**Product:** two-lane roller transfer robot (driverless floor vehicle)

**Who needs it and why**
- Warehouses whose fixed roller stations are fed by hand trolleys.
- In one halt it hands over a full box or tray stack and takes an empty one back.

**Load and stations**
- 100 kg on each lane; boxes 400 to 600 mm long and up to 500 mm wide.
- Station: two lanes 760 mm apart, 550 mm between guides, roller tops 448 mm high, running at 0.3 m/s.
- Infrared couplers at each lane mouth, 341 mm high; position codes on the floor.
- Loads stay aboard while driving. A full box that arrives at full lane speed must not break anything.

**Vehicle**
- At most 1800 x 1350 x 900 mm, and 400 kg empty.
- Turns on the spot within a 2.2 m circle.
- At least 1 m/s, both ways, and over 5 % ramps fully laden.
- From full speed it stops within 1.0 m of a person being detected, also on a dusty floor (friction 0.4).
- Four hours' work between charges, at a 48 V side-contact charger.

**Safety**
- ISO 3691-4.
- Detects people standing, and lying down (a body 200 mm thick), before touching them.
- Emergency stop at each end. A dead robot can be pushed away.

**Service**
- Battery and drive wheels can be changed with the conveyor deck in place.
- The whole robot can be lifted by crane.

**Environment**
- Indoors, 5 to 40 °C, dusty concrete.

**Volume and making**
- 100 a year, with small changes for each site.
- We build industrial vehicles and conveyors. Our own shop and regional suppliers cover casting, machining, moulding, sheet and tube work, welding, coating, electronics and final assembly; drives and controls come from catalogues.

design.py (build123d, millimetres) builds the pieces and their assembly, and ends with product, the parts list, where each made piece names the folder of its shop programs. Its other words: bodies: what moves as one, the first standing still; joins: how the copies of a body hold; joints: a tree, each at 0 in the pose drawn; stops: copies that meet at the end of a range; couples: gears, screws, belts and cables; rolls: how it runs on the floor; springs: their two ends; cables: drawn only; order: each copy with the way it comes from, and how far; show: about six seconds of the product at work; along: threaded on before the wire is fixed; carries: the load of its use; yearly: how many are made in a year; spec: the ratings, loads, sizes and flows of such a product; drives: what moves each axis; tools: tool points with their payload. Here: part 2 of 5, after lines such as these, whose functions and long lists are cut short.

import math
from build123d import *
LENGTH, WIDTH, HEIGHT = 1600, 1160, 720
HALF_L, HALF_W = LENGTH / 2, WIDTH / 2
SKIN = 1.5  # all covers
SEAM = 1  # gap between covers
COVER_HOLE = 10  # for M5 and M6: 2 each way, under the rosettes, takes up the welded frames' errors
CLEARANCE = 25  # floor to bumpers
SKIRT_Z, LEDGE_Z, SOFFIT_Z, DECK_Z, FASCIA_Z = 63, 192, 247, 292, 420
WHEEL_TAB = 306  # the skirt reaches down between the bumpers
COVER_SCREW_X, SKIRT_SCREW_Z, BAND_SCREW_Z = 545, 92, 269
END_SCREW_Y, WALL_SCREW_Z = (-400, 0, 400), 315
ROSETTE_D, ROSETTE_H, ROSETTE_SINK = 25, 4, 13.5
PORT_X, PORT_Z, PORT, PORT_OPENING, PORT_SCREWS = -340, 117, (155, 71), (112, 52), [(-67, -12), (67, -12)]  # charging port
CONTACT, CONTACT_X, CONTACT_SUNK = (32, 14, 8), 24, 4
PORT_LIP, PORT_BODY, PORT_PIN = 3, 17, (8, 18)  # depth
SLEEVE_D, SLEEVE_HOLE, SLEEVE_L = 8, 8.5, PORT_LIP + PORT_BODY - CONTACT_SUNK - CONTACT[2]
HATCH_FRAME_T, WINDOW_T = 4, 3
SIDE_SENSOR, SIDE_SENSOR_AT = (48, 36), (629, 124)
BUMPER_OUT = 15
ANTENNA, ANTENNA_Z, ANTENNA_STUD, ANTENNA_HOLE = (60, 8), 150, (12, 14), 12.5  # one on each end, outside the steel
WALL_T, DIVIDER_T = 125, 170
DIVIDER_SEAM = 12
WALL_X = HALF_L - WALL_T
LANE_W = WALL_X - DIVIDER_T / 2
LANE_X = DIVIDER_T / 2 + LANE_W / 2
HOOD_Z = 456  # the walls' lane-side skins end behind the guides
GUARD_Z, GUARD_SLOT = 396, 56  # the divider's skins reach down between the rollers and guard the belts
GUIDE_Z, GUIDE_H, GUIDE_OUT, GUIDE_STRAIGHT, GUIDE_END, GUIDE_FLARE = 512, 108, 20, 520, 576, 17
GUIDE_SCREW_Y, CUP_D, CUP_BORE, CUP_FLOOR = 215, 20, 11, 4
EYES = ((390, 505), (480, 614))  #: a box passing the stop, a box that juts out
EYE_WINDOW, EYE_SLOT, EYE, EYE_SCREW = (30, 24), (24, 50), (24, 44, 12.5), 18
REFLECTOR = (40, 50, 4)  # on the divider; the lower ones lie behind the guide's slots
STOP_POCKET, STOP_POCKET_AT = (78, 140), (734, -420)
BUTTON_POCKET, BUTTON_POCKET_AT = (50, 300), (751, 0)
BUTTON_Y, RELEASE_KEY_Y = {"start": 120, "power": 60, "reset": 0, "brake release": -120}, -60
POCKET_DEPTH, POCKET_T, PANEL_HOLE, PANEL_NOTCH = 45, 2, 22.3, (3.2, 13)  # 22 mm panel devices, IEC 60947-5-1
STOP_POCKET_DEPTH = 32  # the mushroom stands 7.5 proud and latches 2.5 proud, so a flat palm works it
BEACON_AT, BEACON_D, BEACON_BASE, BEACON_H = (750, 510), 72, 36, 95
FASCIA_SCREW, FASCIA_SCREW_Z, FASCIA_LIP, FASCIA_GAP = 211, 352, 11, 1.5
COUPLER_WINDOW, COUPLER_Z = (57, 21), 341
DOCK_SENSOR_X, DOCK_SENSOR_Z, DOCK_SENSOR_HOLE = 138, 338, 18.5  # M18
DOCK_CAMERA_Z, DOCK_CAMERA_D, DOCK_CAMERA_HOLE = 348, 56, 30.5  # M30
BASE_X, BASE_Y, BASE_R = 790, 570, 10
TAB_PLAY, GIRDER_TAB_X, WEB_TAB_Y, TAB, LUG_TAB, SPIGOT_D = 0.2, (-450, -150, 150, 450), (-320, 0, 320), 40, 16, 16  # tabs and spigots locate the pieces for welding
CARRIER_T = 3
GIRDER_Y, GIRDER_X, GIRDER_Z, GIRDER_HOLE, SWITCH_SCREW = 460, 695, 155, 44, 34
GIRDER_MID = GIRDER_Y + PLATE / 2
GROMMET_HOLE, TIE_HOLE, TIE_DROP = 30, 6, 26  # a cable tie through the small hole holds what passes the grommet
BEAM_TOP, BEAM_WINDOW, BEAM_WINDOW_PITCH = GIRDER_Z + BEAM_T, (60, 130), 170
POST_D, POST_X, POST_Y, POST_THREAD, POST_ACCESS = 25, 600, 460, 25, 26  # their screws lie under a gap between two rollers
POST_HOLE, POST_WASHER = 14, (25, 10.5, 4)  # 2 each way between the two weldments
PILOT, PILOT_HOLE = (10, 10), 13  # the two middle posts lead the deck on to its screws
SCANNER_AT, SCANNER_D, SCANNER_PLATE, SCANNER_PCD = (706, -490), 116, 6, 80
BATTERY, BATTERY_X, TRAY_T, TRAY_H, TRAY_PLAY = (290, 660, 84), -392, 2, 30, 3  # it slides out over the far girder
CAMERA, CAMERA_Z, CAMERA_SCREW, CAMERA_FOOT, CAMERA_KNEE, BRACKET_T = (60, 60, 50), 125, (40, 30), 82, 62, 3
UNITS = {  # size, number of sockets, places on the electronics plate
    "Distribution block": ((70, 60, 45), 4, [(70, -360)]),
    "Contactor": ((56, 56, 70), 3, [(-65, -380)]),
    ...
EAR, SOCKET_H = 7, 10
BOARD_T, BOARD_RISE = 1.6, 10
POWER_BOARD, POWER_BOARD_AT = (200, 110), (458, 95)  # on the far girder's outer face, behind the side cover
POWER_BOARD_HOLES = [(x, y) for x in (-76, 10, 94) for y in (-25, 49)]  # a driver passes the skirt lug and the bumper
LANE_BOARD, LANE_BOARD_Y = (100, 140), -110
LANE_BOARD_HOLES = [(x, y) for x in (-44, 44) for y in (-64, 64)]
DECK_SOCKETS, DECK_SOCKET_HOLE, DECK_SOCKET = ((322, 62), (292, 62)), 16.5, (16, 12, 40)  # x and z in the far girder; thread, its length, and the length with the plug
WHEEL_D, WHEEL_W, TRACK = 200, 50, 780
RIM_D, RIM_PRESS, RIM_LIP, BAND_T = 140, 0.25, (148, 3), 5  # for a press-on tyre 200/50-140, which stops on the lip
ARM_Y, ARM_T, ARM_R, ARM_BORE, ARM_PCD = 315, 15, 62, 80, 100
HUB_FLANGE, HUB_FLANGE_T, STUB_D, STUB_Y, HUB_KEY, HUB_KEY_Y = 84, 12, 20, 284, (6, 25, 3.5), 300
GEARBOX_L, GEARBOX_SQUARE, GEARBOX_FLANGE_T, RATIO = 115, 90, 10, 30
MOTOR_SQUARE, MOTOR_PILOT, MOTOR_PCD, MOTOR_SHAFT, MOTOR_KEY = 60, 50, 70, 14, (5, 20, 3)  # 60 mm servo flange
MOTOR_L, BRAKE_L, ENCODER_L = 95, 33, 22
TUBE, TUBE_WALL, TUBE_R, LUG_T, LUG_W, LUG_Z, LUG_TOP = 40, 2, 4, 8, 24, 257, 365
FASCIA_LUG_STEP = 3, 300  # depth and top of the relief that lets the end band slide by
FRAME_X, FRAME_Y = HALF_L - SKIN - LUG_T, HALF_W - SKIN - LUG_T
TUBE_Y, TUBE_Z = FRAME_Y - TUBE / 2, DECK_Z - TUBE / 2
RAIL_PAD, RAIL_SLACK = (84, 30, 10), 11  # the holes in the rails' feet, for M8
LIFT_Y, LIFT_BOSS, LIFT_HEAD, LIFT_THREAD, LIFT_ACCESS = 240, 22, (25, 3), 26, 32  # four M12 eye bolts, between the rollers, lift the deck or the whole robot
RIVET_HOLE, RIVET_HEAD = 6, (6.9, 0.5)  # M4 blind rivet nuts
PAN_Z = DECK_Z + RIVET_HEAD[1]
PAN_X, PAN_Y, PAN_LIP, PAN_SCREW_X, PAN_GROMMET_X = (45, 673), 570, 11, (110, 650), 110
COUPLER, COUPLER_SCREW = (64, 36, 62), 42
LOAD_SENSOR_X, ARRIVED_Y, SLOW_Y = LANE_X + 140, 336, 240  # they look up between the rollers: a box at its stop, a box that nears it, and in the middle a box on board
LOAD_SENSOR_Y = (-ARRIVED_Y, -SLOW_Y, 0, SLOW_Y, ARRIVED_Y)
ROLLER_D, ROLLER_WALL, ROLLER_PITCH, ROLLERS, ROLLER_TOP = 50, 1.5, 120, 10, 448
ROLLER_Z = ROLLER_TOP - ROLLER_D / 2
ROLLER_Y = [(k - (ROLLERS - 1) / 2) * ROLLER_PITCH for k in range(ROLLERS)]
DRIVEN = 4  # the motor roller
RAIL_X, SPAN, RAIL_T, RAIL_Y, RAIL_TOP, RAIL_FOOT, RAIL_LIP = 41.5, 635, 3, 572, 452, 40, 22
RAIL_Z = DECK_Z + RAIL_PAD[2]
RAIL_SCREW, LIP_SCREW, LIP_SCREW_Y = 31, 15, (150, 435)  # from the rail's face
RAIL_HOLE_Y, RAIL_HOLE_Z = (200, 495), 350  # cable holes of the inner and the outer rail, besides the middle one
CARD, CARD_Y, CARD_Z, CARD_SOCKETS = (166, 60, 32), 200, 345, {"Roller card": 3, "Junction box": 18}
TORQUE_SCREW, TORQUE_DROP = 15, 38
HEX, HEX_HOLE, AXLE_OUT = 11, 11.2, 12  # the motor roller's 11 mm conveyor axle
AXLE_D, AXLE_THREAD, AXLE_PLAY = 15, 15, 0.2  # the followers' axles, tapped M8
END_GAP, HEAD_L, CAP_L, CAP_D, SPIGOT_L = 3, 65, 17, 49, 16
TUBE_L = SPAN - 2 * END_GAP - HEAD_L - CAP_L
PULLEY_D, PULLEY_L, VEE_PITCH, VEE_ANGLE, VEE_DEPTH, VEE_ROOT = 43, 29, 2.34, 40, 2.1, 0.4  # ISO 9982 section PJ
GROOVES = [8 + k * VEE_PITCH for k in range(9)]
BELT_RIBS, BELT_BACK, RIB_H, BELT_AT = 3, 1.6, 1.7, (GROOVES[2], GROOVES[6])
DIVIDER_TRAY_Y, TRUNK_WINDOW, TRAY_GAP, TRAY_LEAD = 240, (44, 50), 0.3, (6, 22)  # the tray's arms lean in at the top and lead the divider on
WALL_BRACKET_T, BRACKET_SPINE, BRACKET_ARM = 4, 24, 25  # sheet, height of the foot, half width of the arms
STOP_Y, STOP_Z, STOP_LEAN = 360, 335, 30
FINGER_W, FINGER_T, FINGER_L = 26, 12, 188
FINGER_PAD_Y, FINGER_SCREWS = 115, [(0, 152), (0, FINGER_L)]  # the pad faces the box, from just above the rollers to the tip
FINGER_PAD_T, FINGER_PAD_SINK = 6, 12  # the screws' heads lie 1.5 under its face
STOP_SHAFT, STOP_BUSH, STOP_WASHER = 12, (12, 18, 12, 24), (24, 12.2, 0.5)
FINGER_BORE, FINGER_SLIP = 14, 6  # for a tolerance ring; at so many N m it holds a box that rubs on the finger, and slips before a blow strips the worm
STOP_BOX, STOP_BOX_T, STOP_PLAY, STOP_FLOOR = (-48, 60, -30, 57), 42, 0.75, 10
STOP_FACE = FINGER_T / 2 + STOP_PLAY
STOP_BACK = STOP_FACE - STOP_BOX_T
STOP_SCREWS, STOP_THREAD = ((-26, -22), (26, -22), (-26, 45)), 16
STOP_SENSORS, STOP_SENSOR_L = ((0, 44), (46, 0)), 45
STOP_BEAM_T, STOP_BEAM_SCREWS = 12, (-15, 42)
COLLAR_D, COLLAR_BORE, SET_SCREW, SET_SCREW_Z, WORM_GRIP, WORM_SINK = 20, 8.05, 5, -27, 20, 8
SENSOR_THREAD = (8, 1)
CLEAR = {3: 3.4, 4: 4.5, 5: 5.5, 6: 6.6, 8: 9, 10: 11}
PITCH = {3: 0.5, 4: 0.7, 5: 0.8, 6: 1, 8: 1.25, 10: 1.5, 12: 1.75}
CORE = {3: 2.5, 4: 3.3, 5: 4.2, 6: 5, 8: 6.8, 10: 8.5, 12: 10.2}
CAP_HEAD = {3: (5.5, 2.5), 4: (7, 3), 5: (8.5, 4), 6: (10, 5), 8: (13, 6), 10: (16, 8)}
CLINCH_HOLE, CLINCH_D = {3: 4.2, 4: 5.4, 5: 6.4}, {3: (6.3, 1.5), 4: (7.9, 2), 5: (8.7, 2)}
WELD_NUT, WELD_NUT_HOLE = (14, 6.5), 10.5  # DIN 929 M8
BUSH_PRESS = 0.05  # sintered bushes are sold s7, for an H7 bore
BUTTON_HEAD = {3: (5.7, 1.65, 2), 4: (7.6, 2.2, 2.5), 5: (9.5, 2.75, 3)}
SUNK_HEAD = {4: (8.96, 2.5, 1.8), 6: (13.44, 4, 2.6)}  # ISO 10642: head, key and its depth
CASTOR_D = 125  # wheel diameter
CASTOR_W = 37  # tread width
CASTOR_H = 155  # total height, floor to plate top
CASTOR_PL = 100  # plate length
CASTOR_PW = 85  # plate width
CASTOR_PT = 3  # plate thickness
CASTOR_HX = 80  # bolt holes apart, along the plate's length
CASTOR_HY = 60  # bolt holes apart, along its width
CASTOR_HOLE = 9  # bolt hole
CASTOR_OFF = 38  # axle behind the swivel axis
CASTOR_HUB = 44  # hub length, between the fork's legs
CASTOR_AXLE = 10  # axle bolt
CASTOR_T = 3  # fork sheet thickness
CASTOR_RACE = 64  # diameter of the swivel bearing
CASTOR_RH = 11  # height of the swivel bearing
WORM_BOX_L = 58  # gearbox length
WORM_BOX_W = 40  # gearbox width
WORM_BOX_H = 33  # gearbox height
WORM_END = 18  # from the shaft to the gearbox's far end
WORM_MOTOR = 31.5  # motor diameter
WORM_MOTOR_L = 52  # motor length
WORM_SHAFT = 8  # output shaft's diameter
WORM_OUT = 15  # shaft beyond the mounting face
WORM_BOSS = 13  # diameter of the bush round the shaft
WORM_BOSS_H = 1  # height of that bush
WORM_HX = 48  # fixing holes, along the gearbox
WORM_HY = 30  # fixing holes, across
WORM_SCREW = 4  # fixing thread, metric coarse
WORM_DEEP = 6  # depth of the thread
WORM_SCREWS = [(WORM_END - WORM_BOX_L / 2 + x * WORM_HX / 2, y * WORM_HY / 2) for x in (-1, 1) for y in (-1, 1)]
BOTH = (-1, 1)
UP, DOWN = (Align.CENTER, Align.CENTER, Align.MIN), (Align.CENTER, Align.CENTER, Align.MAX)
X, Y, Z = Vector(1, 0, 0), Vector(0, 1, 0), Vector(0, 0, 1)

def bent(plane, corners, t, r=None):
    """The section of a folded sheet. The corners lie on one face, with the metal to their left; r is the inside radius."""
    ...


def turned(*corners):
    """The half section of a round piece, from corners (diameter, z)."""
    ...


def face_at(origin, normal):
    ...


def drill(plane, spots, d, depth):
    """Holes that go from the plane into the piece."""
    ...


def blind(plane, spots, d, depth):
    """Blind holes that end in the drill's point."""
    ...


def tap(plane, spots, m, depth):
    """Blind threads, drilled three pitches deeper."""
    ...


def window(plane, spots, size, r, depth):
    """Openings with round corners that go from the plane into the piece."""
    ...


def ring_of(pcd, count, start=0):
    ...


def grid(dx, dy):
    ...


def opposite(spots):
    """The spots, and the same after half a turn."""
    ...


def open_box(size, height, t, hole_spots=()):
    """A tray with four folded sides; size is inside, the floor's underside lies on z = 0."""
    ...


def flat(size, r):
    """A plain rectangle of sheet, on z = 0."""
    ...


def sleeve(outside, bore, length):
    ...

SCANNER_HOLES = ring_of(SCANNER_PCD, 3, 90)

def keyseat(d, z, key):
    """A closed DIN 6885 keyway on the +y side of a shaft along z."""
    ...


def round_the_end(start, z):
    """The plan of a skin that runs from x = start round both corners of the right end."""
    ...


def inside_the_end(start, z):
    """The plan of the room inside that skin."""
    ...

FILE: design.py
def make_rosette():
    """Takes an ISO 10642 M6 head."""
    with BuildPart() as rosette:
        revolve(turned((CLEAR[6], 0), (ROSETTE_D, 0), (ROSETTE_D, ROSETTE_H - 3), (ROSETTE_D - 6, ROSETTE_H), (ROSETTE_SINK, ROSETTE_H), (CLEAR[6], ROSETTE_H - (ROSETTE_SINK - CLEAR[6]) / 2)))
    return rosette.part


def make_charging_block():
    """The lip lies on the port plate at z = 0."""
    top, spots = Plane.XY.offset(PORT_LIP), opposite([(CONTACT_X, 0)])
    with BuildPart() as block:
        with BuildSketch():
            RectangleRounded(*PORT, 3)
        extrude(amount=PORT_LIP)
        with BuildSketch():
            RectangleRounded(PORT_OPENING[0] - 1, PORT_OPENING[1] - 1, 5)
        extrude(amount=-PORT_BODY)
        window(top, spots, (CONTACT[0] + 0.4, CONTACT[1] + 0.4), 3.5, CONTACT[2] + CONTACT_SUNK)
        drill(top, spots, SLEEVE_HOLE, PORT_LIP + PORT_BODY)
        drill(top, PORT_SCREWS, CLEAR[4], PORT_LIP)
        drill(top, [(0, PORT_PIN[1])], PORT_PIN[0], PORT_LIP + PORT_BODY)  # the charger's guide pin
    return block.part


def make_charging_contact():
    with BuildPart() as contact:
        with BuildSketch():
            RectangleRounded(*CONTACT[:2], 3.5)
        extrude(amount=CONTACT[2])
        Hole(5 / 2)
    return contact.part


def make_contact_sleeve():
    """Takes the screw's squeeze and the current from the contact to the cable's lug."""
    return sleeve(SLEEVE_D, CLEAR[5], SLEEVE_L)


# ---------------------------------------------------------------- deck frame
def tube(half):
    """Square tube along x."""
    with BuildPart() as length:
        with BuildSketch(Plane.YZ):
            RectangleRounded(TUBE, TUBE, TUBE_R)
            RectangleRounded(TUBE - 2 * TUBE_WALL, TUBE - 2 * TUBE_WALL, TUBE_R - TUBE_WALL, mode=Mode.SUBTRACT)
        extrude(amount=half, both=True)
    return length.part


RAIL_SCREW_X = (RAIL_X - RAIL_SCREW, RAIL_X + SPAN + RAIL_SCREW)
RAIL_PAD_X = [s * sum(RAIL_SCREW_X) for s in (-1, 0, 1)]
PAN_SCREWS = (*PAN_SCREW_X, LANE_X - COUPLER_SCREW, LANE_X + COUPLER_SCREW)


def make_long_tube():
    top = Plane.XY.offset(TUBE / 2)
    with BuildPart() as length:
        add(tube(FRAME_X))
        drill(top, opposite([(x, 0) for x in PAN_SCREWS]), RIVET_HOLE, TUBE_WALL)
        drill(top, [(x + s * RAIL_SCREW_X[0], 0) for x in RAIL_PAD_X for s in BOTH], RAIL_SLACK, TUBE_WALL)  # tap and screw run out here, under the pads
    return length.part


def make_post_tube():
    with BuildPart() as length:
        add(tube(FRAME_Y - TUBE))
        drill(Plane.XY.offset(TUBE / 2), opposite([(POST_Y, 0)]), POST_ACCESS, TUBE_WALL)  # screw and washer go in here
        drill(Plane.XY.offset(TUBE_WALL - TUBE / 2), opposite([(POST_Y, 0)]), POST_HOLE, TUBE_WALL)
        drill(Plane.XY.offset(TUBE / 2), opposite([(LIFT_Y, 0)]), LIFT_BOSS, TUBE)
    return length.part


def make_lifting_boss():
    """Welded into both walls of a post tube; its head bears under the tube."""
    d, (head, high) = LIFT_BOSS - TAB_PLAY, LIFT_HEAD
    with BuildPart() as boss:
        revolve(turned((CORE[12], -high), (head, -high), (head, 0), (d, 0), (d, TUBE - 1), (d - 2, TUBE), (CORE[12], TUBE)))
        drill(Plane.XY.offset(TUBE), [(0, 0)], 12, LIFT_THREAD)
    return boss.part


def make_middle_tube():
    with BuildPart() as length:
        add(tube(FRAME_Y - TUBE))
        drill(Plane.XY.offset(TUBE_WALL - TUBE / 2), opposite([(GIRDER_MID, 0)]), PILOT_HOLE, TUBE_WALL)
    return length.part


def make_end_tube():
    with BuildPart() as length:
        add(tube(FRAME_Y - TUBE))
        drill(Plane.XY.offset(TUBE_WALL - TUBE / 2), [(0, 0)], 5, TUBE_WALL)  # vent for welding
    return length.part


def lug_with(*heights):
    """y is the height above the floor."""
    with BuildPart() as lug:
        with BuildSketch(), Locations((0, (LUG_Z + LUG_TOP) / 2)):
            RectangleRounded(LUG_W, LUG_TOP - LUG_Z, 3)
        extrude(amount=-LUG_T)
        drill(Plane.XY, [(0, z) for z in heights], 6, LUG_T)
    return lug.part


def make_cover_lug():
    return lug_with(BAND_SCREW_Z, WALL_SCREW_Z)


def make_fascia_lug():
    depth, top = FASCIA_LUG_STEP
    with BuildPart() as lug:
        add(lug_with(FASCIA_SCREW_Z))
        with Locations((0, top)):
            Box(LUG_W, top - LUG_Z, depth, align=(Align.CENTER, Align.MAX, Align.MAX), mode=Mode.SUBTRACT)
    return lug.part


def make_rail_pad():
    with BuildPart() as pad:
        with BuildSketch():
            RectangleRounded(*RAIL_PAD[:2], 3)
        extrude(amount=RAIL_PAD[2])
        drill(Plane.XY.offset(RAIL_PAD[2]), opposite([(RAIL_SCREW_X[0], 0)]), 8, RAIL_PAD[2])
    return pad.part


LOAD_SENSOR_HOLES = [(LOAD_SENSOR_X + s * EYE_SCREW, y) for y in LOAD_SENSOR_Y for s in BOTH]


def make_lane_pan():
    (a, b), top = PAN_X, Plane.XY.offset(SKIN)
    with BuildPart() as pan:
        extrude(bent(Plane.XZ, [(a, PAN_LIP), (a, 0), (b, 0), (b, PAN_LIP)], SKIN), amount=PAN_Y, both=True)
        drill(top, [(x, s * TUBE_Y) for x in PAN_SCREWS for s in BOTH], CLEAR[4], SKIN)
        drill(top, [(PAN_GROMMET_X, 0)], GROMMET_HOLE, SKIN)
        drill(top, [(PAN_GROMMET_X + TIE_DROP, 0)], TIE_HOLE, SKIN)
        drill(top, [(POST_X, s * POST_Y) for s in BOTH], POST_ACCESS, SKIN)
        drill(top, [(POST_X, s * LIFT_Y) for s in BOTH], LIFT_ACCESS, SKIN)
        drill(top, LOAD_SENSOR_HOLES, CLINCH_HOLE[3], SKIN)
    return pan.part


# ---------------------------------------------------------------- lanes
BEAM_SPOTS = [(s * (STOP_Y + STOP_FACE + STOP_BEAM_T / 2), STOP_Z + z) for s in BOTH for z in STOP_BEAM_SCREWS]
CARD_SPOTS = [(s * CARD_Y + t * (CARD[0] / 2 + EAR), CARD_Z) for s in BOTH for t in BOTH]


def rail_with(driven_y, cable_y, lip_y):
    """The lane lies at -x of the web; z is the height above the floor."""
    web, cables_at = Plane.YZ.offset(RAIL_T), (-cable_y, 0, cable_y)
    with BuildPart() as rail:
        extrude(bent(Plane.XZ, [(RAIL_LIP, RAIL_TOP), (0, RAIL_TOP), (0, RAIL_Z), (RAIL_FOOT, RAIL_Z)], RAIL_T), amount=RAIL_Y, both=True)
        with BuildSketch(web), Locations((driven_y, ROLLER_Z)):
            RegularPolygon(HEX_HOLE / 2, 6, major_radius=False)
        extrude(amount=-RAIL_T, mode=Mode.SUBTRACT)
        drill(web, [(y, ROLLER_Z) for y in ROLLER_Y if y != driven_y], CLEAR[8], RAIL_T)
        drill(web, [(y, RAIL_HOLE_Z) for y in cables_at], GROMMET_HOLE, RAIL_T)
        drill(web, [(y, RAIL_HOLE_Z - TIE_DROP) for y in cables_at], TIE_HOLE, RAIL_T)
        drill(web, BEAM_SPOTS, CLEAR[6], RAIL_T)
        drill(Plane.XY.offset(RAIL_Z + RAIL_T), [(RAIL_SCREW, s * TUBE_Y) for s in BOTH], RAIL_SLACK, RAIL_T)
        drill(Plane.XY.offset(RAIL_TOP), [(LIP_SCREW, s * y) for y in lip_y for s in BOTH], CLINCH_HOLE[5], RAIL_T)
    return rail.part


def make_inner_rail():
    return rail_with(-ROLLER_Y[DRIVEN], RAIL_HOLE_Y[0], LIP_SCREW_Y[:1])


def make_outer_rail():
    web = Plane.YZ.offset(RAIL_T)
    with BuildPart() as rail:
        add(rail_with(ROLLER_Y[DRIVEN], RAIL_HOLE_Y[1], LIP_SCREW_Y))
        drill(web, [(ROLLER_Y[DRIVEN] + s * TORQUE_SCREW, ROLLER_Z - TORQUE_DROP) for s in BOTH], CLINCH_HOLE[5], RAIL_T)
        drill(web, CARD_SPOTS, CLINCH_HOLE[4], RAIL_T)
    return rail.part


def make_torque_plate():
    with BuildPart() as plate:
        with BuildSketch():
            with Locations((0, 3 - TORQUE_DROP / 2)):
                RectangleRounded(2 * TORQUE_SCREW + 20, TORQUE_DROP + 26, 5)
            RegularPolygon(HEX_HOLE / 2, 6, major_radius=False, mode=Mode.SUBTRACT)
        extrude(amount=RAIL_T)
        drill(Plane.XY.offset(RAIL_T), [(s * TORQUE_SCREW, -TORQUE_DROP) for s in BOTH], CLEAR[5], RAIL_T)
    return plate.part


def make_stop_beam():
    """Ties the two rails and backs the finger; the inner rail lies at -x."""
    a, b, (_, _, low, high), top = RAIL_X - LANE_X, RAIL_X + SPAN - LANE_X, STOP_BOX, Plane.XY.offset(STOP_BEAM_T / 2)
    with BuildPart() as beam:
        with Locations(((a + b) / 2, (low + high) / 2)):
            Box(SPAN, high - low, STOP_BEAM_T)
        drill(top, [(0, 0)], STOP_BUSH[1], STOP_BEAM_T)
        drill(top, sorted({(s * x, y) for x, y in STOP_SCREWS for s in BOTH}), CLEAR[6], STOP_BEAM_T)
        for x, way in ((a, -X), (b, X)):
            for y in STOP_BEAM_SCREWS:
                tap(face_at((x, y, 0), way), [(0, 0)], 6, STOP_THREAD)
    return beam.part


def make_stop_housing():
    """The pocket's two walls are the finger's hard stops."""
    (x0, x1, y0, y1), top, wall = STOP_BOX, Plane.XY.offset(STOP_FACE), FINGER_W / 2 + STOP_PLAY
    with BuildPart() as housing:
        with Locations(((x0 + x1) / 2, (y0 + y1) / 2, STOP_FACE)):
            Box(x1 - x0, y1 - y0, STOP_BOX_T, align=DOWN)
        window(top, [(100 - wall, 100 - wall)], (200, 200), wall, 2 * STOP_FACE)
        drill(top, [(0, 0)], STOP_BUSH[1], STOP_BOX_T)
        drill(face_at((0, 0, STOP_BACK), -Z), [(0, 0)], STOP_BUSH[3] + 2, -STOP_FACE - STOP_FLOOR - STOP_BACK)
        drill(top, WORM_SCREWS, CLEAR[4], STOP_BOX_T)
        drill(top, WORM_SCREWS, WORM_SINK, STOP_BOX_T - WORM_GRIP)
        drill(top, STOP_SENSORS, SENSOR_THREAD[0], STOP_BOX_T)
        tap(top, STOP_SCREWS, 6, STOP_THREAD)
    return housing.part


def make_stop_shaft():
    d, start, end = STOP_SHAFT - 0.03, STOP_BACK + 1.5, STOP_FACE + STOP_BEAM_T + 2
    collar = -STOP_FACE - STOP_FLOOR - 3.2
    with BuildPart() as shaft:
        revolve(turned((0, start), (COLLAR_D - 1, start), (COLLAR_D, start + 0.5), (COLLAR_D, collar), (d, collar), (d, end - 1), (d - 2, end), (0, end)))
        blind(face_at((0, 0, start), -Z), [(0, 0)], COLLAR_BORE, WORM_OUT - 1)
        drill(face_at((COLLAR_D / 2, 0, SET_SCREW_Z), X), [(0, 0)], SET_SCREW, COLLAR_D / 2)
    return shaft.part


def make_stop_finger():
    with BuildPart() as finger:
        with BuildSketch():
            SlotCenterPoint((0, FINGER_L / 2), (0, FINGER_L), FINGER_W)
            Circle(FINGER_BORE / 2, mode=Mode.SUBTRACT)
        extrude(amount=FINGER_T / 2, both=True)
        drill(Plane.XY.offset(FINGER_T / 2), FINGER_SCREWS, 4, FINGER_T)
    return finger.part


def make_finger_pad():
    with BuildPart() as pad:
        with BuildSketch(), Locations((0, FINGER_L)):
            Circle(FINGER_W / 2)
            Rectangle(FINGER_W, FINGER_L - FINGER_PAD_Y, align=(Align.CENTER, Align.MAX))
        extrude(amount=FINGER_PAD_T)
        with Locations(Plane.XY.offset(FINGER_PAD_T)), Locations(*FINGER_SCREWS):
            CounterSinkHole(CLEAR[4] / 2, FINGER_PAD_SINK / 2, counter_sink_angle=90)
    return pad.part


# ---------------------------------------------------------------- walls, divider, guides, fascias
EYE_SPOTS = [(s * y, z) for y, z in EYES for s in BOTH]
GUIDE_SPOTS, GUIDE_ARM_Z = [(s * GUIDE_SCREW_Y, GUIDE_Z) for s in BOTH], GUIDE_Z + 18


def make_wall_shell():
    with BuildPart() as shell:
        extrude(round_the_end(WALL_X, DECK_Z + SEAM / 2), amount=HEIGHT - DECK_Z - SEAM / 2, dir=Z)
        drill(Plane.YZ.offset(HALF_L), [(y, WALL_SCREW_Z) for y in END_SCREW_Y], COVER_HOLE, SKIN)
    return shell.part


def make_wall_top():
    """The top and the lane side of an outer wall."""
    top, side = Plane.XY.offset(HEIGHT), Plane.YZ.offset(WALL_X + SKIN)
    with BuildPart() as wall:
        extrude(bent(Plane.XZ, [(HALF_L, HEIGHT), (WALL_X, HEIGHT), (WALL_X, HOOD_Z)], SKIN), amount=HALF_W, both=True)
        extrude(inside_the_end(WALL_X - 10, 0), amount=2 * HEIGHT, dir=Z, mode=Mode.INTERSECT)
        window(top, [STOP_POCKET_AT], STOP_POCKET, 2, SKIN)
        window(top, [BUTTON_POCKET_AT], BUTTON_POCKET, 2, SKIN)
        drill(top, [BEACON_AT], PANEL_HOLE, SKIN)
        window(side, EYE_SPOTS, EYE_WINDOW, 2, SKIN)
        drill(side, GUIDE_SPOTS, COVER_HOLE, SKIN)
    return wall.part


def make_stop_pocket():
    return open_box(STOP_POCKET, STOP_POCKET_DEPTH, POCKET_T, [(0, 0)])


def make_button_pocket():
    return open_box(BUTTON_POCKET, POCKET_DEPTH, POCKET_T, [(0, y) for y in (*BUTTON_Y.values(), RELEASE_KEY_Y)])


def make_wall_bracket():
    t, (near, low), (far, high) = WALL_BRACKET_T, *EYES
    web = Plane.YZ.offset(t)
    w, spine, over = BRACKET_ARM, RAIL_TOP + BRACKET_SPINE, EYE_SCREW + 12
    half = [(far + w, RAIL_TOP), (far + w, high + over), (far - w, high + over), (far - w, low + over), (near - w, low + over), (near - w, spine),
            (GUIDE_SCREW_Y + w, spine), (GUIDE_SCREW_Y + w, GUIDE_ARM_Z), (GUIDE_SCREW_Y - w, GUIDE_ARM_Z), (GUIDE_SCREW_Y - w, spine)]
    with BuildPart() as bracket:
        extrude(bent(Plane.XZ, [(0, HEIGHT), (0, RAIL_TOP), (LIP_SCREW + 12, RAIL_TOP)], t), amount=HALF_W, both=True)
        with BuildSketch(Plane.YZ):
            Polygon(*half, *[(-y, z) for y, z in half[::-1]], align=None)
        extrude(amount=40, both=True, mode=Mode.INTERSECT)
        drill(web, EYE_SPOTS, 18, t)
        drill(web, [(y, z + s * EYE_SCREW) for y, z in EYE_SPOTS for s in BOTH], 3, t)
        drill(web, GUIDE_SPOTS, CLINCH_HOLE[5], t)
        drill(Plane.XY.offset(RAIL_TOP + t), [(LIP_SCREW, s * y) for y in LIP_SCREW_Y for s in BOTH], CLEAR[5], t)
    return bracket.part


def divider_skin(top):
    """The right side of the divider and so much of its top: too deep to fold in one, so two of these are welded and ground flush."""
    x = DIVIDER_T / 2
    with BuildPart() as skin:
        extrude(bent(Plane.XZ, [(x, GUARD_Z), (x, HEIGHT), (x - top, HEIGHT)], SKIN), amount=HALF_W - SKIN, both=True)
        with BuildSketch(Plane.YZ.offset(x)), Locations(*[(y, ROLLER_Z) for y in ROLLER_Y]):
            Circle(GUARD_SLOT / 2)
            Rectangle(GUARD_SLOT, ROLLER_Z - GUARD_Z, align=(Align.CENTER, Align.MAX))
        extrude(amount=-SKIN, mode=Mode.SUBTRACT)
        drill(Plane.YZ.offset(x), GUIDE_SPOTS, COVER_HOLE, SKIN)
    return skin.part


def make_divider_hood():
    return divider_skin(DIVIDER_T - DIVIDER_SEAM)


def make_divider_side():
    return divider_skin(DIVIDER_SEAM)


def make_divider_end():
    """y is the height above the floor."""
    with BuildPart() as end:
        with BuildSketch() as outline:
            with Locations((0, HEIGHT)):
                Rectangle(DIVIDER_T, HEIGHT - DECK_Z - SEAM / 2, align=(Align.CENTER, Align.MAX))
            fillet(outline.vertices().group_by(Axis.Y)[-1], 2 * SKIN)
        extrude(amount=-SKIN)
        drill(Plane.XY, [(0, DOCK_CAMERA_Z)], DOCK_CAMERA_HOLE, SKIN)
    return end.part


def make_divider_tray():
    """Joins the two inner rails, and carries the lane boards, the divider and its guides."""
    x, top, floor = DIVIDER_T / 2 - SKIN - TRAY_GAP, GUIDE_ARM_Z, Plane.XY.offset(RAIL_TOP + RAIL_T)
    tip_x, tip_z = x - TRAY_LEAD[0], top + TRAY_LEAD[1]
    with BuildPart() as tray:
        extrude(bent(Plane.XZ, [(-tip_x, tip_z), (-x, top), (-x, RAIL_TOP), (x, RAIL_TOP), (x, top), (tip_x, tip_z)], RAIL_T), amount=DIVIDER_TRAY_Y, both=True)
        window(Plane.YZ.offset(x), [(0, RAIL_TOP + BRACKET_SPINE + 50)], (2 * (GUIDE_SCREW_Y - BRACKET_ARM), 100), 10, DIVIDER_T)
        drill(Plane.YZ.offset(x), GUIDE_SPOTS, CLINCH_HOLE[5], DIVIDER_T)
        window(floor, [(0, 0)], TRUNK_WINDOW, 10, RAIL_T)  # the trunks come up here
        drill(floor, grid(2 * (RAIL_X - LIP_SCREW), 2 * LIP_SCREW_Y[0]), CLEAR[5], RAIL_T)
        drill(floor, opposite([(dx, LANE_BOARD_Y + dy) for dx, dy in LANE_BOARD_HOLES]), 3, RAIL_T)
    return tray.part


def make_guide():
    """Its face lies on x = 0, the wall at +x; the ends flare to lead a box in."""
    z, face = GUIDE_H / 2, Plane.YZ.offset(SKIN)
    with BuildPart() as guide:
        extrude(bent(Plane.XZ, [(GUIDE_OUT, z), (0, z), (0, -z), (GUIDE_OUT, -z)], SKIN), amount=GUIDE_STRAIGHT - 12, both=True)
        extrude(bent(Plane.XY, [(GUIDE_FLARE, GUIDE_END), (0, GUIDE_STRAIGHT), (0, -GUIDE_STRAIGHT), (GUIDE_FLARE, -GUIDE_END)], SKIN), amount=z - 2 * SKIN, both=True)
        drill(face, opposite([(GUIDE_SCREW_Y, 0)]), CUP_BORE, SKIN)
        window(face, [(s * EYES[0][0], EYES[0][1] - GUIDE_Z) for s in BOTH], EYE_SLOT, 3, SKIN)
    return guide.part


def make_guide_cup():
    """Sinks the guide's screw below its face."""
    length = GUIDE_OUT - SKIN
    with BuildPart() as cup:
        revolve(turned((CLEAR[5], 0), (CUP_D - 1, 0), (CUP_D, 0.5), (CUP_D, length), (CUP_BORE, length), (CUP_BORE, CUP_FLOOR), (CLEAR[5], CUP_FLOOR)))
    return cup.part


def make_right_fascia():
    """Its face lies on y = 0, the lane at +y; z is the height above the floor."""
    with BuildPart() as fascia:
        extrude(bent(Plane.YZ, [(FASCIA_LIP, FASCIA_Z), (0, FASCIA_Z), (0, DECK_Z + SEAM / 2)], SKIN), amount=LANE_W / 2 - FASCIA_GAP, both=True)
        drill(Plane.XZ, [(s * FASCIA_SCREW, FASCIA_SCREW_Z) for s in BOTH], COVER_HOLE, SKIN)
        drill(Plane.XZ, [(DOCK_SENSOR_X, DOCK_SENSOR_Z)], DOCK_SENSOR_HOLE, SKIN)
        window(Plane.XZ, [(0, COUPLER_Z)], COUPLER_WINDOW, 1, SKIN)
    return fascia.part


def make_left_fascia():
    with BuildPart() as fascia:
        add(make_right_fascia())
        mirror(about=Plane.YZ, mode=Mode.REPLACE)
    return fascia.part

def make_fascia_window():
    return flat((COUPLER_WINDOW[0] + 16, COUPLER_WINDOW[1] + 16, WINDOW_T), 2)


def bare_board(size, holes):
    with BuildPart() as board:
        Box(*size, BOARD_T, align=UP)
        drill(Plane.XY.offset(BOARD_T), holes, 3.2, BOARD_T)
    return board.part


def make_lane_board():
    return bare_board(LANE_BOARD, LANE_BOARD_HOLES)


def make_power_board():
    return bare_board(POWER_BOARD, POWER_BOARD_HOLES)


# ---------------------------------------------------------------- bought: fasteners and bearings
def hexagon(z, flats, height, mode=Mode.ADD):
    with BuildSketch(Plane.XY.offset(z)) as outline:
        RegularPolygon(flats / 2, 6, major_radius=False)
    extrude(outline.sketch, amount=height, mode=mode)


def shank(m, length):
    """The corners of a screw's shank, from its tip."""
    return (0, -length), (0.8 * m, -length), (m, 0.1 * m - length)


def make_cap_screw(m, length):
    head, key = CAP_HEAD[m]
    with BuildPart() as screw:
        revolve(turned(*shank(m, length), (m, 0), (head, 0), (head, 0.9 * m), (0.9 * head, m), (0, m)))
        hexagon(m, key, -0.55 * m, Mode.SUBTRACT)
    return screw.part


def make_hex_screw(m, length, flats, high):
    with BuildPart() as screw:
        revolve(turned(*shank(m, length), (m, 0), (0, 0)))
        hexagon(0, flats, high)
    return screw.part


def make_button_screw(m, length):
    head, high, key = BUTTON_HEAD[m]
    with BuildPart() as screw:
        revolve(turned(*shank(m, length), (m, 0), (head, 0), (head, 0.15 * high), (0.9 * head, 0.4 * high), (0.42 * head, high), (0, high)))
        hexagon(high, key, -0.6 * high, Mode.SUBTRACT)
    return screw.part


def make_sunk_screw(m, length):
    head, key, deep = SUNK_HEAD[m]
    with BuildPart() as screw:
        revolve(turned(*shank(m, length), (m, (m - head) / 2), (head, 0), (0, 0)))
        hexagon(0, key, -deep, Mode.SUBTRACT)
    return screw.part


def make_rod(m, length, key=0):
    """Threaded rod, or with a key size a set screw."""
    with BuildPart() as rod:
        revolve(turned(*shank(m, length), (m, 0), (0, 0)))
        if key:
            hexagon(0, key, -key, Mode.SUBTRACT)
    return rod.part


def make_nut(m, flats, height, collar=0):
    with BuildPart() as nut:
        hexagon(0, flats, height)
        if collar:
            Cylinder(0.45 * flats, height + collar, align=UP)  # nylon insert
        Hole(m / 2)
    return nut.part


def make_weld_nut():
    with BuildPart() as nut:
        hexagon(0, *WELD_NUT)
        Cylinder(WELD_NUT_HOLE / 2 - 0.05, 0.9, align=DOWN)  # pilot
        Hole(8 / 2)
    return nut.part


def make_clinch_nut(m):
    d, high = CLINCH_D[m]
    with BuildPart() as nut:
        revolve(turned((m, -0.9), (CLINCH_HOLE[m], -0.9), (CLINCH_HOLE[m], 0), (d, 0), (d, high), (m, high)))
    return nut.part


def make_rivet_nut():  # swollen into its hole; the collar that it folds behind the wall isn't drawn
    head, high = RIVET_HEAD
    with BuildPart() as nut:
        revolve(turned((4, -10), (RIVET_HOLE - 0.8, -10), (RIVET_HOLE, -9.6), (RIVET_HOLE, 0), (head, 0), (head, high), (4.7, high), (4.7, -5.5), (4, -5.5)))
    return nut.part


def make_tolerance_ring():  # as fitted, its waves squeezed by 0.3; they are drawn as ribs
    outside, bore, length = FINGER_BORE + 0.08, STOP_SHAFT - 0.11, FINGER_T - 2
    with BuildPart() as ring:
        Cylinder(outside / 2, length)
        with PolarLocations(outside / 2, 12):
            Cylinder(0.8, length, mode=Mode.SUBTRACT)
        Hole(bore / 2)
    return ring.part


def make_standoff(m, flats, length, stud):
    with BuildPart() as standoff:
        Cylinder(0.59 * flats, length, align=UP)
        chamfer(standoff.edges().filter_by(GeomType.CIRCLE), 0.08 * flats)
        with BuildSketch():
            RegularPolygon(flats / 2, 6, major_radius=False, rotation=30)
        extrude(amount=length, mode=Mode.INTERSECT)
        drill(Plane.XY.offset(length), [(0, 0)], m, 2 * m)
        Cylinder(m / 2 - 0.65 * PITCH[m], 1.5 * PITCH[m], align=DOWN)  # undercut
        with Locations((0, 0, -1.5 * PITCH[m])):
            Cylinder(m / 2, stud - 1.5 * PITCH[m], align=DOWN)
        chamfer(standoff.edges().group_by(Axis.Z)[0], 0.6 * PITCH[m])
    return standoff.part


def make_inner_ring(bearing):
    return sleeve(bearing[3], bearing[0], bearing[2])


def make_outer_ring(bearing):
    """With balls and seals."""
    return sleeve(bearing[1], bearing[3] + 0.6, bearing[2])


def make_flanged_bush(size):
    bore, seat, length, flange = size
    outside = seat + BUSH_PRESS
    with BuildPart() as bush:
        revolve(turned((bore, 3 - length), (outside - 1, 3 - length), (outside, 3.5 - length), (outside, 0), (flange, 0), (flange, 3), (bore, 3)))
    return bush.part


def make_key(size):
    with BuildPart() as key:
        with BuildSketch():
            SlotOverall(size[1], size[0])
        extrude(amount=size[0])
    return key.part


def make_grommet(panel):
    """A nylon bushing whose slit skirt snaps behind the panel."""
    d, bore = GROMMET_HOLE - 0.1, GROMMET_HOLE - 3
    with BuildPart() as grommet:
        revolve(turned((bore, 0.6), (bore + 2, 1.6), (d + 5, 1.6), (d + 5, 0), (d, 0), (d, -panel - 0.1), (d + 1.2, -panel - 0.1), (d - 1, -panel - 5), (bore, -panel - 5)))
        with PolarLocations(d / 2, 6):
            Box(6, 2, panel + 5, align=DOWN, mode=Mode.SUBTRACT)
    return grommet.part


def vee(depth):
    """Half the width of a PJ groove at this depth, and the radius there."""
    return VEE_ROOT / 2 + (VEE_DEPTH - depth) * math.tan(math.radians(VEE_ANGLE / 2)), PULLEY_D / 2 - depth


def pulley():
    """Turns the head's end down, and cuts the grooves for two ribbed belts."""
    a, b, (top, outer), (root, inner) = END_GAP, END_GAP + PULLEY_L, vee(0), vee(VEE_DEPTH)
    revolve(turned((PULLEY_D - 2, a), (ROLLER_D, a), (ROLLER_D, b + (ROLLER_D - PULLEY_D) / 2), (PULLEY_D, b), (PULLEY_D, a + 1)), mode=Mode.SUBTRACT)
    for z in GROOVES:
        revolve(turned((2 * inner, z - root), (2 * outer, z - top), (2 * outer, z + top), (2 * inner, z + root)), mode=Mode.SUBTRACT)


def make_belt():
    (top, outer), (tip, inner), side = vee(0), vee(RIB_H), BELT_RIBS * VEE_PITCH / 2
    ribs = [(r, (k - (BELT_RIBS - 1) / 2) * VEE_PITCH + z) for k in range(BELT_RIBS) for r, z in ((outer, -top), (inner, -tip), (inner, tip), (outer, top))]
    with BuildPart() as belt:
        with BuildSketch(mode=Mode.PRIVATE) as run:
            SlotCenterPoint((ROLLER_PITCH / 2, 0), (0, 0), PULLEY_D)
        with BuildSketch(Plane.YZ.offset(ROLLER_PITCH / 2)):
            Polygon((outer, -side), *ribs, (outer, side), (outer + BELT_BACK, side), (outer + BELT_BACK, -side), align=None)
        sweep(path=run.sketch.wire())
    return belt.part


# ---------------------------------------------------------------- bought: drive units
def hub_keyway(d, z, length, key):
    """An open DIN 6885 keyway on the +y side of a bore; it runs down from z."""
    with Locations((0, 0, z)):
        Box(key[0], d / 2 - key[2] + key[0] + 0.3, length, align=(Align.CENTER, Align.MIN, Align.MAX), mode=Mode.SUBTRACT)


def make_gearbox_housing():
    """z = 0 is the output flange's face."""
    back = face_at((0, 0, -GEARBOX_L), -Z)
    with BuildPart() as housing:
        revolve(turned((0, 3), (ARM_BORE - 0.04, 3), (ARM_BORE - 0.04, -90), (0, -90)))
        with BuildSketch():
            RectangleRounded(GEARBOX_SQUARE, GEARBOX_SQUARE, 6)
        extrude(amount=-GEARBOX_FLANGE_T)
        with BuildSketch(back):
            RectangleRounded(MOTOR_SQUARE + 2, MOTOR_SQUARE + 2, 5)
        extrude(amount=-25)
        revolve(turned((0, 3), (35.2, 3), (35.2, -34.9), (62, -34.9), (62, -80.1), (30.2, -80.1), (30.2, -91.9), (42.2, -91.9), (42.2, -100.1), (30.2, -100.1), (30.2, 4 - GEARBOX_L),
                       (MOTOR_PILOT, 4 - GEARBOX_L), (MOTOR_PILOT, -GEARBOX_L), (0, -GEARBOX_L)), mode=Mode.SUBTRACT)
        drill(Plane.XY, ring_of(ARM_PCD, 4, 45), CLEAR[6], GEARBOX_FLANGE_T)
        drill(back, ring_of(MOTOR_PCD, 4, 45), 5, 12)
    return housing.part


def make_gearbox_carrier():
    """Both planet stages and the hollow output."""
    with BuildPart() as carrier:
        revolve(turned((STUB_D, 3), (35, 3), (35, -35), (60, -35), (60, -56), (44, -56), (44, -60), (60, -60), (60, -80), (13, -80), (13, -60), (0, -60), (0, -33), (STUB_D, -33)))
        hub_keyway(STUB_D, 3, 33, HUB_KEY)
    return carrier.part


def make_gearbox_sun():
    """With its bearing; z = 0 is the motor's face."""
    with BuildPart() as sun:
        revolve(turned((MOTOR_SHAFT, 5), (30, 5), (30, 15), (42, 15), (42, 23), (30, 23), (30, 34), (12, 34), (12, 54), (0, 54), (0, 31), (MOTOR_SHAFT, 31)))
        hub_keyway(MOTOR_SHAFT, 30, 25, MOTOR_KEY)
    return sun.part


def make_motor_case():
    with BuildPart() as case:
        with BuildSketch():
            RegularPolygon(MOTOR_SQUARE / 2 - 0.5, 8, major_radius=False, rotation=22.5)
        extrude(amount=-MOTOR_L)
        with BuildSketch():
            RectangleRounded(MOTOR_SQUARE, MOTOR_SQUARE, 4)
        extrude(amount=-7)
        Cylinder((MOTOR_PILOT - 0.03) / 2, 3, align=UP)
        with Locations((0, MOTOR_SQUARE / 2 + 5, 14 - MOTOR_L)):
            Box(22, 12, 18)  # plug for the phases
        revolve(turned((0, 3), (15.1, 3), (15.1, -14), (52, -14), (52, 12 - MOTOR_L), (15.1, 12 - MOTOR_L), (15.1, -MOTOR_L), (0, -MOTOR_L)), mode=Mode.SUBTRACT)
        drill(Plane.XY, ring_of(MOTOR_PCD, 4, 45), CLEAR[5], 7)
    return case.part


def make_motor_winding():
    with BuildPart() as winding:
        revolve(turned((33, -17), (48, -17), (52, -26), (52, -71), (48, -80), (33, -80), (30, -71), (30, -26)))
    return winding.part


def make_motor_rotor():
    """Shaft, magnets, brake disc and code disc."""
    disc, code, d = -MOTOR_L - 24, -MOTOR_L - BRAKE_L - 10, MOTOR_SHAFT - 0.02
    with BuildPart() as rotor:
        revolve(turned((0, 30), (d - 1, 30), (d, 29.5), (d, 4), (15, 4), (15, -26), (29, -26), (29, -71), (15, -71), (15, disc), (46, disc), (46, disc - 4), (8, disc - 4), (8, code), (34, code), (34, code - 1), (0, code - 1)))
        keyseat(MOTOR_SHAFT, 18, MOTOR_KEY)
    return rotor.part


def make_motor_brake():
    a, b = -MOTOR_L, -MOTOR_L - BRAKE_L
    with BuildPart() as brake:
        revolve(turned((16, a), (57, a), (57, b), (10, b), (10, a - 28.2), (48, a - 28.2), (48, a - 23.8), (16, a - 23.8)))
        with Locations((0, 32, a - 12)):
            Box(14, 12, 12)  # plug
    return brake.part


def make_motor_encoder():
    a = -MOTOR_L - BRAKE_L
    b = a - ENCODER_L
    with BuildPart() as encoder:
        revolve(turned((56, a), (56, b + 3), (50, b), (0, b), (0, b + 9), (38, b + 9), (38, a)))
        with Locations((0, 30, a - 10)):
            Box(28, 16, 14)  # two plugs
    return encoder.part


def make_tyre_band():
    return sleeve(RIM_D + 2 * BAND_T, RIM_D, WHEEL_W)


def make_tyre():
    with BuildPart() as tyre:
        Cylinder(WHEEL_D / 2, WHEEL_W, align=UP)
        fillet(tyre.edges().filter_by(GeomType.CIRCLE), 4)
        Hole(RIM_D / 2 + BAND_T)
    return tyre.part


def make_motor_roller_stator():
    """Hexagon axle, brushless motor and planetary stage; the lead leaves by the threaded end. z = 0 is the inner rail's face."""
    tip, d = SPAN + 2 * RAIL_T - 0.5, AXLE_D
    with BuildPart() as stator:
        hexagon(-AXLE_OUT, HEX, tip + AXLE_OUT)
        revolve(turned((0, 0.5), (d, 0.5), (d, 290), (38, 290), (38, 370), (43, 370), (43, 560), (d, 560), (d, SPAN - 2.5), (20, SPAN - 2.5), (20, SPAN), (10, SPAN), (10, SPAN + 20), (0, SPAN + 20)))
    return stator.part


def make_motor_roller_tube():
    """With the gearing's output, which drives it from inside."""
    bore = ROLLER_D - 2 * ROLLER_WALL
    with BuildPart() as shell:
        revolve(turned((bore, 0), (ROLLER_D, 0), (ROLLER_D, TUBE_L), (bore, TUBE_L), (bore, 221), (16, 221), (16, 200), (bore, 200)))
    return shell.part


def roller_end(length):
    """An end housing with its bearing; z = 0 is the rail's face."""
    a, b, bore = END_GAP, END_GAP + length, ROLLER_D - 2 * ROLLER_WALL
    return turned((AXLE_D + 0.1, a), (CAP_D - 2, a), (CAP_D, a + 1), (CAP_D, b), (bore, b), (bore, b + SPIGOT_L), (25, b + SPIGOT_L), (25, a + 12), (AXLE_D + 0.1, a + 12))


def make_roller_head():
    with BuildPart() as head:
        revolve(roller_end(HEAD_L))
        pulley()
    return head.part


def make_roller_cap():
    with BuildPart() as cap:
        revolve(roller_end(CAP_L))
    return cap.part


def make_roller_tube():
    return sleeve(ROLLER_D, ROLLER_D - 2 * ROLLER_WALL, TUBE_L)


def make_roller_axle():
    """z = 0 is the inner rail's face."""
    a, b = AXLE_PLAY / 2, SPAN - AXLE_PLAY / 2
    with BuildPart() as axle:
        revolve(turned((0, a), (AXLE_D - 2, a), (AXLE_D, a + 1), (AXLE_D, b - 1), (AXLE_D - 2, b), (0, b)))
        for end in (face_at((0, 0, a), -Z), Plane.XY.offset(b)):
            tap(end, [(0, 0)], 8, AXLE_THREAD)
    return axle.part


# ---------------------------------------------------------------- bought: supply, controls, sensors
def socket_spots(size, count):
    """Sockets in two rows on a unit's top."""
    columns = (count + 1) // 2
    return [((k // 2 - (columns - 1) / 2) * size[0] / columns, BOTH[k % 2] * (size[1] / 2 - 10)) for k in range(count)]


def cased(size, sockets, ears, fins=0, round_body=False):
    """A unit on a flange with two ears, with plugged sockets on top."""
    length, width, height = size
    with BuildPart() as unit:
        with BuildSketch():
            RectangleRounded(length + 4 * EAR, width, 3)
        extrude(amount=2)
        with BuildSketch():
            RectangleRounded(length, width, 12 if round_body else 3)
        extrude(amount=height)
        if fins:
            with Locations((0, 0, height)), GridLocations(0, 8, 1, fins):
                Box(length, 5, 8, align=DOWN, mode=Mode.SUBTRACT)
        with Locations(*[(x, y, height) for x, y in socket_spots(size, sockets)]):
            Box(min(22, 0.7 * length / ((sockets + 1) // 2)), 12, SOCKET_H, align=UP)
        drill(Plane.XY.offset(2), ears, CLEAR[4], 2)
    return unit.part


def make_unit(name, fins=0):
    size, sockets, _ = UNITS[name]
    return cased(size, sockets, opposite([(size[0] / 2 + EAR, size[1] / 2 - 10)]), fins, name == "Contactor")


def make_rail_unit(name):
    return cased(CARD, CARD_SOCKETS[name], opposite([(CARD[0] / 2 + EAR, 0)]))


def make_deck_socket():
    """With the lead's plug screwed on."""
    m, stud, length = DECK_SOCKET
    with BuildPart() as socket:
        revolve(turned((0, -stud), (m, -stud), (m, 0), (15, 0), (15, length - 12), (9, length), (0, length)))
        hexagon(0, 19, 4)
    return socket.part


def make_antenna():
    (d, high), (m, stud) = ANTENNA, ANTENNA_STUD
    with BuildPart() as antenna:
        revolve(turned((0, -stud), (m, -stud), (m, 0), (d, 0), (d, high), (0, high)))
        fillet(antenna.edges().group_by(Axis.Z)[-1], high - 2)
    return antenna.part


BATTERY_PLUGS = (58, 112, -58, -112)  # power, bus, charge, on/off


def make_battery():
    with BuildPart() as battery:
        Box(*BATTERY, align=UP)
        fillet(battery.edges(), 4)
        with Locations(*[(x, BATTERY[1] / 2, BATTERY[2] / 2) for x in BATTERY_PLUGS]):
            Box(36, SOCKET_H, 24, align=(Align.CENTER, Align.MIN, Align.CENTER))
        for s in BOTH:
            window(Plane((0, s * BATTERY[1] / 2, BATTERY[2] / 2), x_dir=X, z_dir=s * Y), [(0, 0)], (72, 28), 8, 18)  # grips
    return battery.part


def make_switchgear(knob):
    """The isolator or the fuse holder, wired from behind."""
    with BuildPart() as unit:
        with BuildSketch():
            RectangleRounded(2 * SWITCH_SCREW + 16, 60, 6)
        extrude(amount=4)
        if knob:
            Cylinder(27, 45, align=UP)
            Box(44, 12, 68, align=UP)
        else:
            Box(52, 40, 36, align=UP)
        drill(Plane.XY.offset(4), opposite([(SWITCH_SCREW, 0)]), CLEAR[4], 4)
    return unit.part


def make_floor_camera():
    with BuildPart() as camera:
        Box(*CAMERA)
        with Locations((0, 0, -CAMERA[2] / 2)):
            Cylinder(18, 12, align=DOWN)  # lens and ring light
        with Locations((0, 0, CAMERA[2] / 2)):
            Cylinder(7, SOCKET_H, align=UP)
        drill(Plane.YZ.offset(CAMERA[0] / 2), grid(*CAMERA_SCREW), 4, 8)
    return camera.part


def make_scanner():
    top, ledge = SOFFIT_Z - 4 - BEAM_TOP - SCANNER_PLATE, LEDGE_Z - BEAM_TOP - SCANNER_PLATE
    with BuildPart() as scanner:
        revolve(turned((0, 0), (SCANNER_D, 0), (SCANNER_D, ledge - 2), (SCANNER_D - 6, ledge + 1), (88, ledge + 3), (104, top - 11), (110, top - 11), (110, top - 3), (104, top), (0, top)))
        with Locations((-SCANNER_D / 2, 0, 12)):
            Cylinder(7, 26, rotation=(0, 90, 0))  # M12 plug
        drill(Plane.XY.offset(8), SCANNER_HOLES, 5, 8)
    return scanner.part


def make_bumper():
    x, y, start, out = BASE_X + CARRIER_T, BASE_Y + CARRIER_T, WHEEL_TAB / 2 + SEAM, HALF_W + BUMPER_OUT - BASE_Y - CARRIER_T
    with BuildPart() as bumper:
        with BuildLine() as run:
            FilletPolyline((start, -y), (x, -y), (x, y), (start, y), radius=BASE_R + CARRIER_T)
        with BuildSketch(Plane.YZ.offset(start)) as section:
            with Locations((-y, CLEARANCE)):
                Rectangle(out, SKIRT_Z - SEAM - CLEARANCE, align=(Align.MAX, Align.MIN))
            fillet(section.vertices().group_by(Axis.X)[0], 12)
            with Locations((-y - out / 2, (CLEARANCE + SKIRT_Z) / 2)):
                Circle(6, mode=Mode.SUBTRACT)  # the switching chamber
        sweep(path=run.wire())
    return bumper.part


def make_speaker():
    with BuildPart() as speaker:
        with BuildSketch():
            RectangleRounded(*PORT, 3)
        extrude(amount=PORT_LIP)
        with BuildSketch():
            RectangleRounded(PORT_OPENING[0] - 1, PORT_OPENING[1] - 1, 5)
        extrude(amount=-40)
        window(Plane.XY.offset(PORT_LIP), [(8 * k, 0) for k in range(-5, 6)], (4, 40), 1.5, 5)
        drill(Plane.XY.offset(PORT_LIP), PORT_SCREWS, CLEAR[4], PORT_LIP)
    return speaker.part


def make_side_sensor():
    with BuildPart() as sensor:
        with BuildSketch():
            RectangleRounded(*SIDE_SENSOR, 2)
        extrude(amount=2)
        with BuildSketch():
            RectangleRounded(SIDE_SENSOR[0] - 6.4, SIDE_SENSOR[1] - 6.4, 2)
        extrude(amount=-20)
        window(Plane.XY.offset(2), [(0, 0)], (16, 6), 2, 1)  # its lens
    return sensor.part


def make_barrel_sensor(m, bezel, high, length):
    """A threaded barrel that goes through a panel at z = 0, with a sunk lens."""
    with BuildPart() as sensor:
        revolve(turned((0, -length), (m, -length), (m, 0), (bezel, 0), (bezel, 0.6 * high), (0.9 * bezel, high), (0.62 * bezel, high), (0.52 * bezel, 0.3 * high), (0, 0.3 * high)))
    return sensor.part


def make_beacon_base():
    with BuildPart() as base:
        revolve(turned((0, -18), (22, -18), (22, 0), (BEACON_D - 10, 0), (BEACON_D - 2, 10), (BEACON_D - 2, BEACON_BASE), (0, BEACON_BASE)))
    return base.part


def make_beacon_lens():
    with BuildPart() as lens:
        with Locations((0, 0, BEACON_BASE)):
            Cone(BEACON_D / 2, BEACON_D / 2 - 4, BEACON_H - BEACON_BASE, align=UP)
        fillet(lens.edges().group_by(Axis.Z)[-1], 10)
    return lens.part


def make_photocell():
    with BuildPart() as cell:
        Box(*EYE, align=UP)
        Cylinder(8, 2, align=DOWN)  # lens
        drill(Plane.XY.offset(EYE[2]), opposite([(0, EYE_SCREW)]), CLEAR[3], EYE[2])
    return cell.part


def make_reflector():
    return flat(REFLECTOR, 3)


def make_coupler():
    with BuildPart() as coupler:
        Box(*COUPLER, align=UP)
        Box(2 * COUPLER_SCREW + 16, COUPLER[1], 2, align=UP)
        window(Plane.XZ.offset(COUPLER[1] / 2), [(0, COUPLER_Z - PAN_Z - SKIN)], (52, 17), 2, 1)
        drill(Plane.XY.offset(2), opposite([(COUPLER_SCREW, 0)]), CLEAR[4], 2)
    return coupler.part


def make_castor_plate():
    with BuildPart() as plate:
        with Locations((0, 0, -CASTOR_PT / 2)):
            Box(CASTOR_PL, CASTOR_PW, CASTOR_PT)
        fillet(plate.edges().filter_by(Axis.Z), 2.5 * CASTOR_PT)
        with GridLocations(CASTOR_HX, CASTOR_HY, 2, 2):
            Hole(CASTOR_HOLE / 2)
        with Locations((0, 0, -CASTOR_PT)):  # upper ball race
            Cone(0.36 * CASTOR_RACE, 0.46 * CASTOR_RACE, 0.45 * CASTOR_RH, rotation=(180, 0, 0), align=UP)
        floor = CASTOR_PT + CASTOR_RH + CASTOR_T
        with Locations((0, 0, -floor / 2 - 0.2)):  # king pin, riveted under the fork
            Cylinder(CASTOR_AXLE / 2 + 1, floor + 0.4 - CASTOR_PT)
        with Locations((0, 0, -floor - 0.2)):
            Cone(0.8 * CASTOR_AXLE + 1, 0.6 * CASTOR_AXLE, 0.3 * CASTOR_AXLE, rotation=(180, 0, 0), align=UP)
        Cylinder(0.8 * CASTOR_AXLE, CASTOR_PT, mode=Mode.SUBTRACT)  # the pin's head lies sunk in the plate
    return plate.part


def make_castor_fork():
    top, axle = -CASTOR_PT - CASTOR_RH, CASTOR_D / 2 - CASTOR_H
    with BuildPart() as fork:
        with BuildSketch(Plane.YZ):  # bent sheet: a crown and two legs
            with Locations((0, top - CASTOR_H)):
                RectangleRounded(CASTOR_HUB + 2 * CASTOR_T, 2 * CASTOR_H, 2.5 * CASTOR_T)
                RectangleRounded(CASTOR_HUB, 2 * CASTOR_H - 2 * CASTOR_T, 1.5 * CASTOR_T, mode=Mode.SUBTRACT)
        extrude(amount=2 * CASTOR_D, both=True)
        with BuildSketch(Plane.XZ):  # outline from the side
            with Locations((-CASTOR_OFF, axle)):
                Circle(1.3 * CASTOR_AXLE)
            with Locations((0, top - CASTOR_RH / 2)):
                Rectangle(CASTOR_RACE, CASTOR_RH)
            make_hull()
        extrude(amount=CASTOR_D, both=True, mode=Mode.INTERSECT)
        with Locations((0, 0, top)):  # lower ball race
            Cone(CASTOR_RACE / 2, 0.46 * CASTOR_RACE, 0.5 * CASTOR_RH, align=UP)
        with Locations((0, 0, top)):
            Cylinder(CASTOR_AXLE / 2 + 1.1, 3 * CASTOR_RH, mode=Mode.SUBTRACT)
        with Locations(Location((-CASTOR_OFF, 0, axle), (90, 0, 0))):
            Cylinder(CASTOR_AXLE / 2, CASTOR_HUB + 2 * CASTOR_T + 1.6 * CASTOR_AXLE)
        for side in (-1, 1):  # bolt head and nut
            with BuildSketch(Plane((-CASTOR_OFF, side * (CASTOR_HUB / 2 + CASTOR_T), axle), (1, 0, 0), (0, side, 0))):
                RegularPolygon(0.8 * CASTOR_AXLE, 6, major_radius=False)
            extrude(amount=0.65 * CASTOR_AXLE)
    return fork.part


def make_castor_wheel():
    with BuildPart() as wheel:
        with Locations(Location((-CASTOR_OFF, 0, CASTOR_D / 2 - CASTOR_H), (90, 0, 0))):
            Cylinder(CASTOR_D / 2, CASTOR_W)
        fillet(wheel.edges().filter_by(GeomType.CIRCLE), 0.16 * CASTOR_W)
        for side in (-1, 1):
            with Locations(Location((-CASTOR_OFF, side * CASTOR_W / 2, CASTOR_D / 2 - CASTOR_H), (90, 0, 0))):
                Cylinder(0.38 * CASTOR_D, 0.06 * CASTOR_W, mode=Mode.SUBTRACT)  # the rim lies in from the tread
                Cylinder(0.33 * CASTOR_D, 0.6 * CASTOR_W, mode=Mode.SUBTRACT)
        with Locations(Location((-CASTOR_OFF, 0, CASTOR_D / 2 - CASTOR_H), (90, 0, 0))):
            Cylinder(0.9 * CASTOR_AXLE + 2, CASTOR_HUB - 0.4)
            Cylinder(CASTOR_AXLE / 2 + 0.1, 2 * CASTOR_HUB, mode=Mode.SUBTRACT)
    return wheel.part


def make_worm_gearbox():
    mid = WORM_END - WORM_BOX_L / 2
    with BuildPart() as gearbox:
        with Locations((mid, 0, -WORM_BOX_H / 2)):
            Box(WORM_BOX_L, WORM_BOX_W, WORM_BOX_H)
        fillet(gearbox.edges().filter_by(Axis.Z), 3)
        with BuildSketch(Plane.XY.offset(-2)):
            with Locations((mid, 0)):
                RectangleRounded(WORM_BOX_L, WORM_BOX_W, 3)
                RectangleRounded(WORM_BOX_L - 0.8, WORM_BOX_W - 0.8, 2.6, mode=Mode.SUBTRACT)
        extrude(amount=-0.4, mode=Mode.SUBTRACT)  # the joint under the cover plate
        with Locations((0, 0, WORM_BOSS_H / 2)):
            Cylinder(WORM_BOSS / 2, WORM_BOSS_H)
        with Locations((0, 0, -WORM_BOX_H / 2)):
            Cylinder(WORM_SHAFT / 2 + 0.05, 2 * WORM_BOX_H, mode=Mode.SUBTRACT)
        with Locations(*[(mid + x * WORM_HX / 2, y * WORM_HY / 2, -WORM_DEEP / 2) for x in (-1, 1) for y in (-1, 1)]):
            Cylinder(WORM_SCREW / 2, WORM_DEEP, mode=Mode.SUBTRACT)
    return gearbox.part


def make_worm_motor():
    back = WORM_END - WORM_BOX_L - WORM_MOTOR_L
    with BuildPart() as motor:
        with Locations(Location((back + WORM_MOTOR_L / 2, 0, -WORM_BOX_H / 2), (0, 90, 0))):
            Cylinder(WORM_MOTOR / 2, WORM_MOTOR_L)
        fillet(motor.faces().sort_by(Axis.X)[0].edges(), 1.5)
        with Locations(Location((back - 1.2, 0, -WORM_BOX_H / 2), (0, 90, 0))):
            Cylinder(WORM_MOTOR * 0.2, 2.4)  # the rear bearing
    return motor.part


def make_worm_tags():
    back = WORM_END - WORM_BOX_L - WORM_MOTOR_L
    with BuildPart() as tags:
        with Locations((back - 4, WORM_MOTOR * 0.33, -WORM_BOX_H / 2), (back - 4, -WORM_MOTOR * 0.33, -WORM_BOX_H / 2)):
            Box(8, 0.5, 2.8)
            Cylinder(0.6, 3, rotation=(90, 0, 0), mode=Mode.SUBTRACT)
    return tags.part
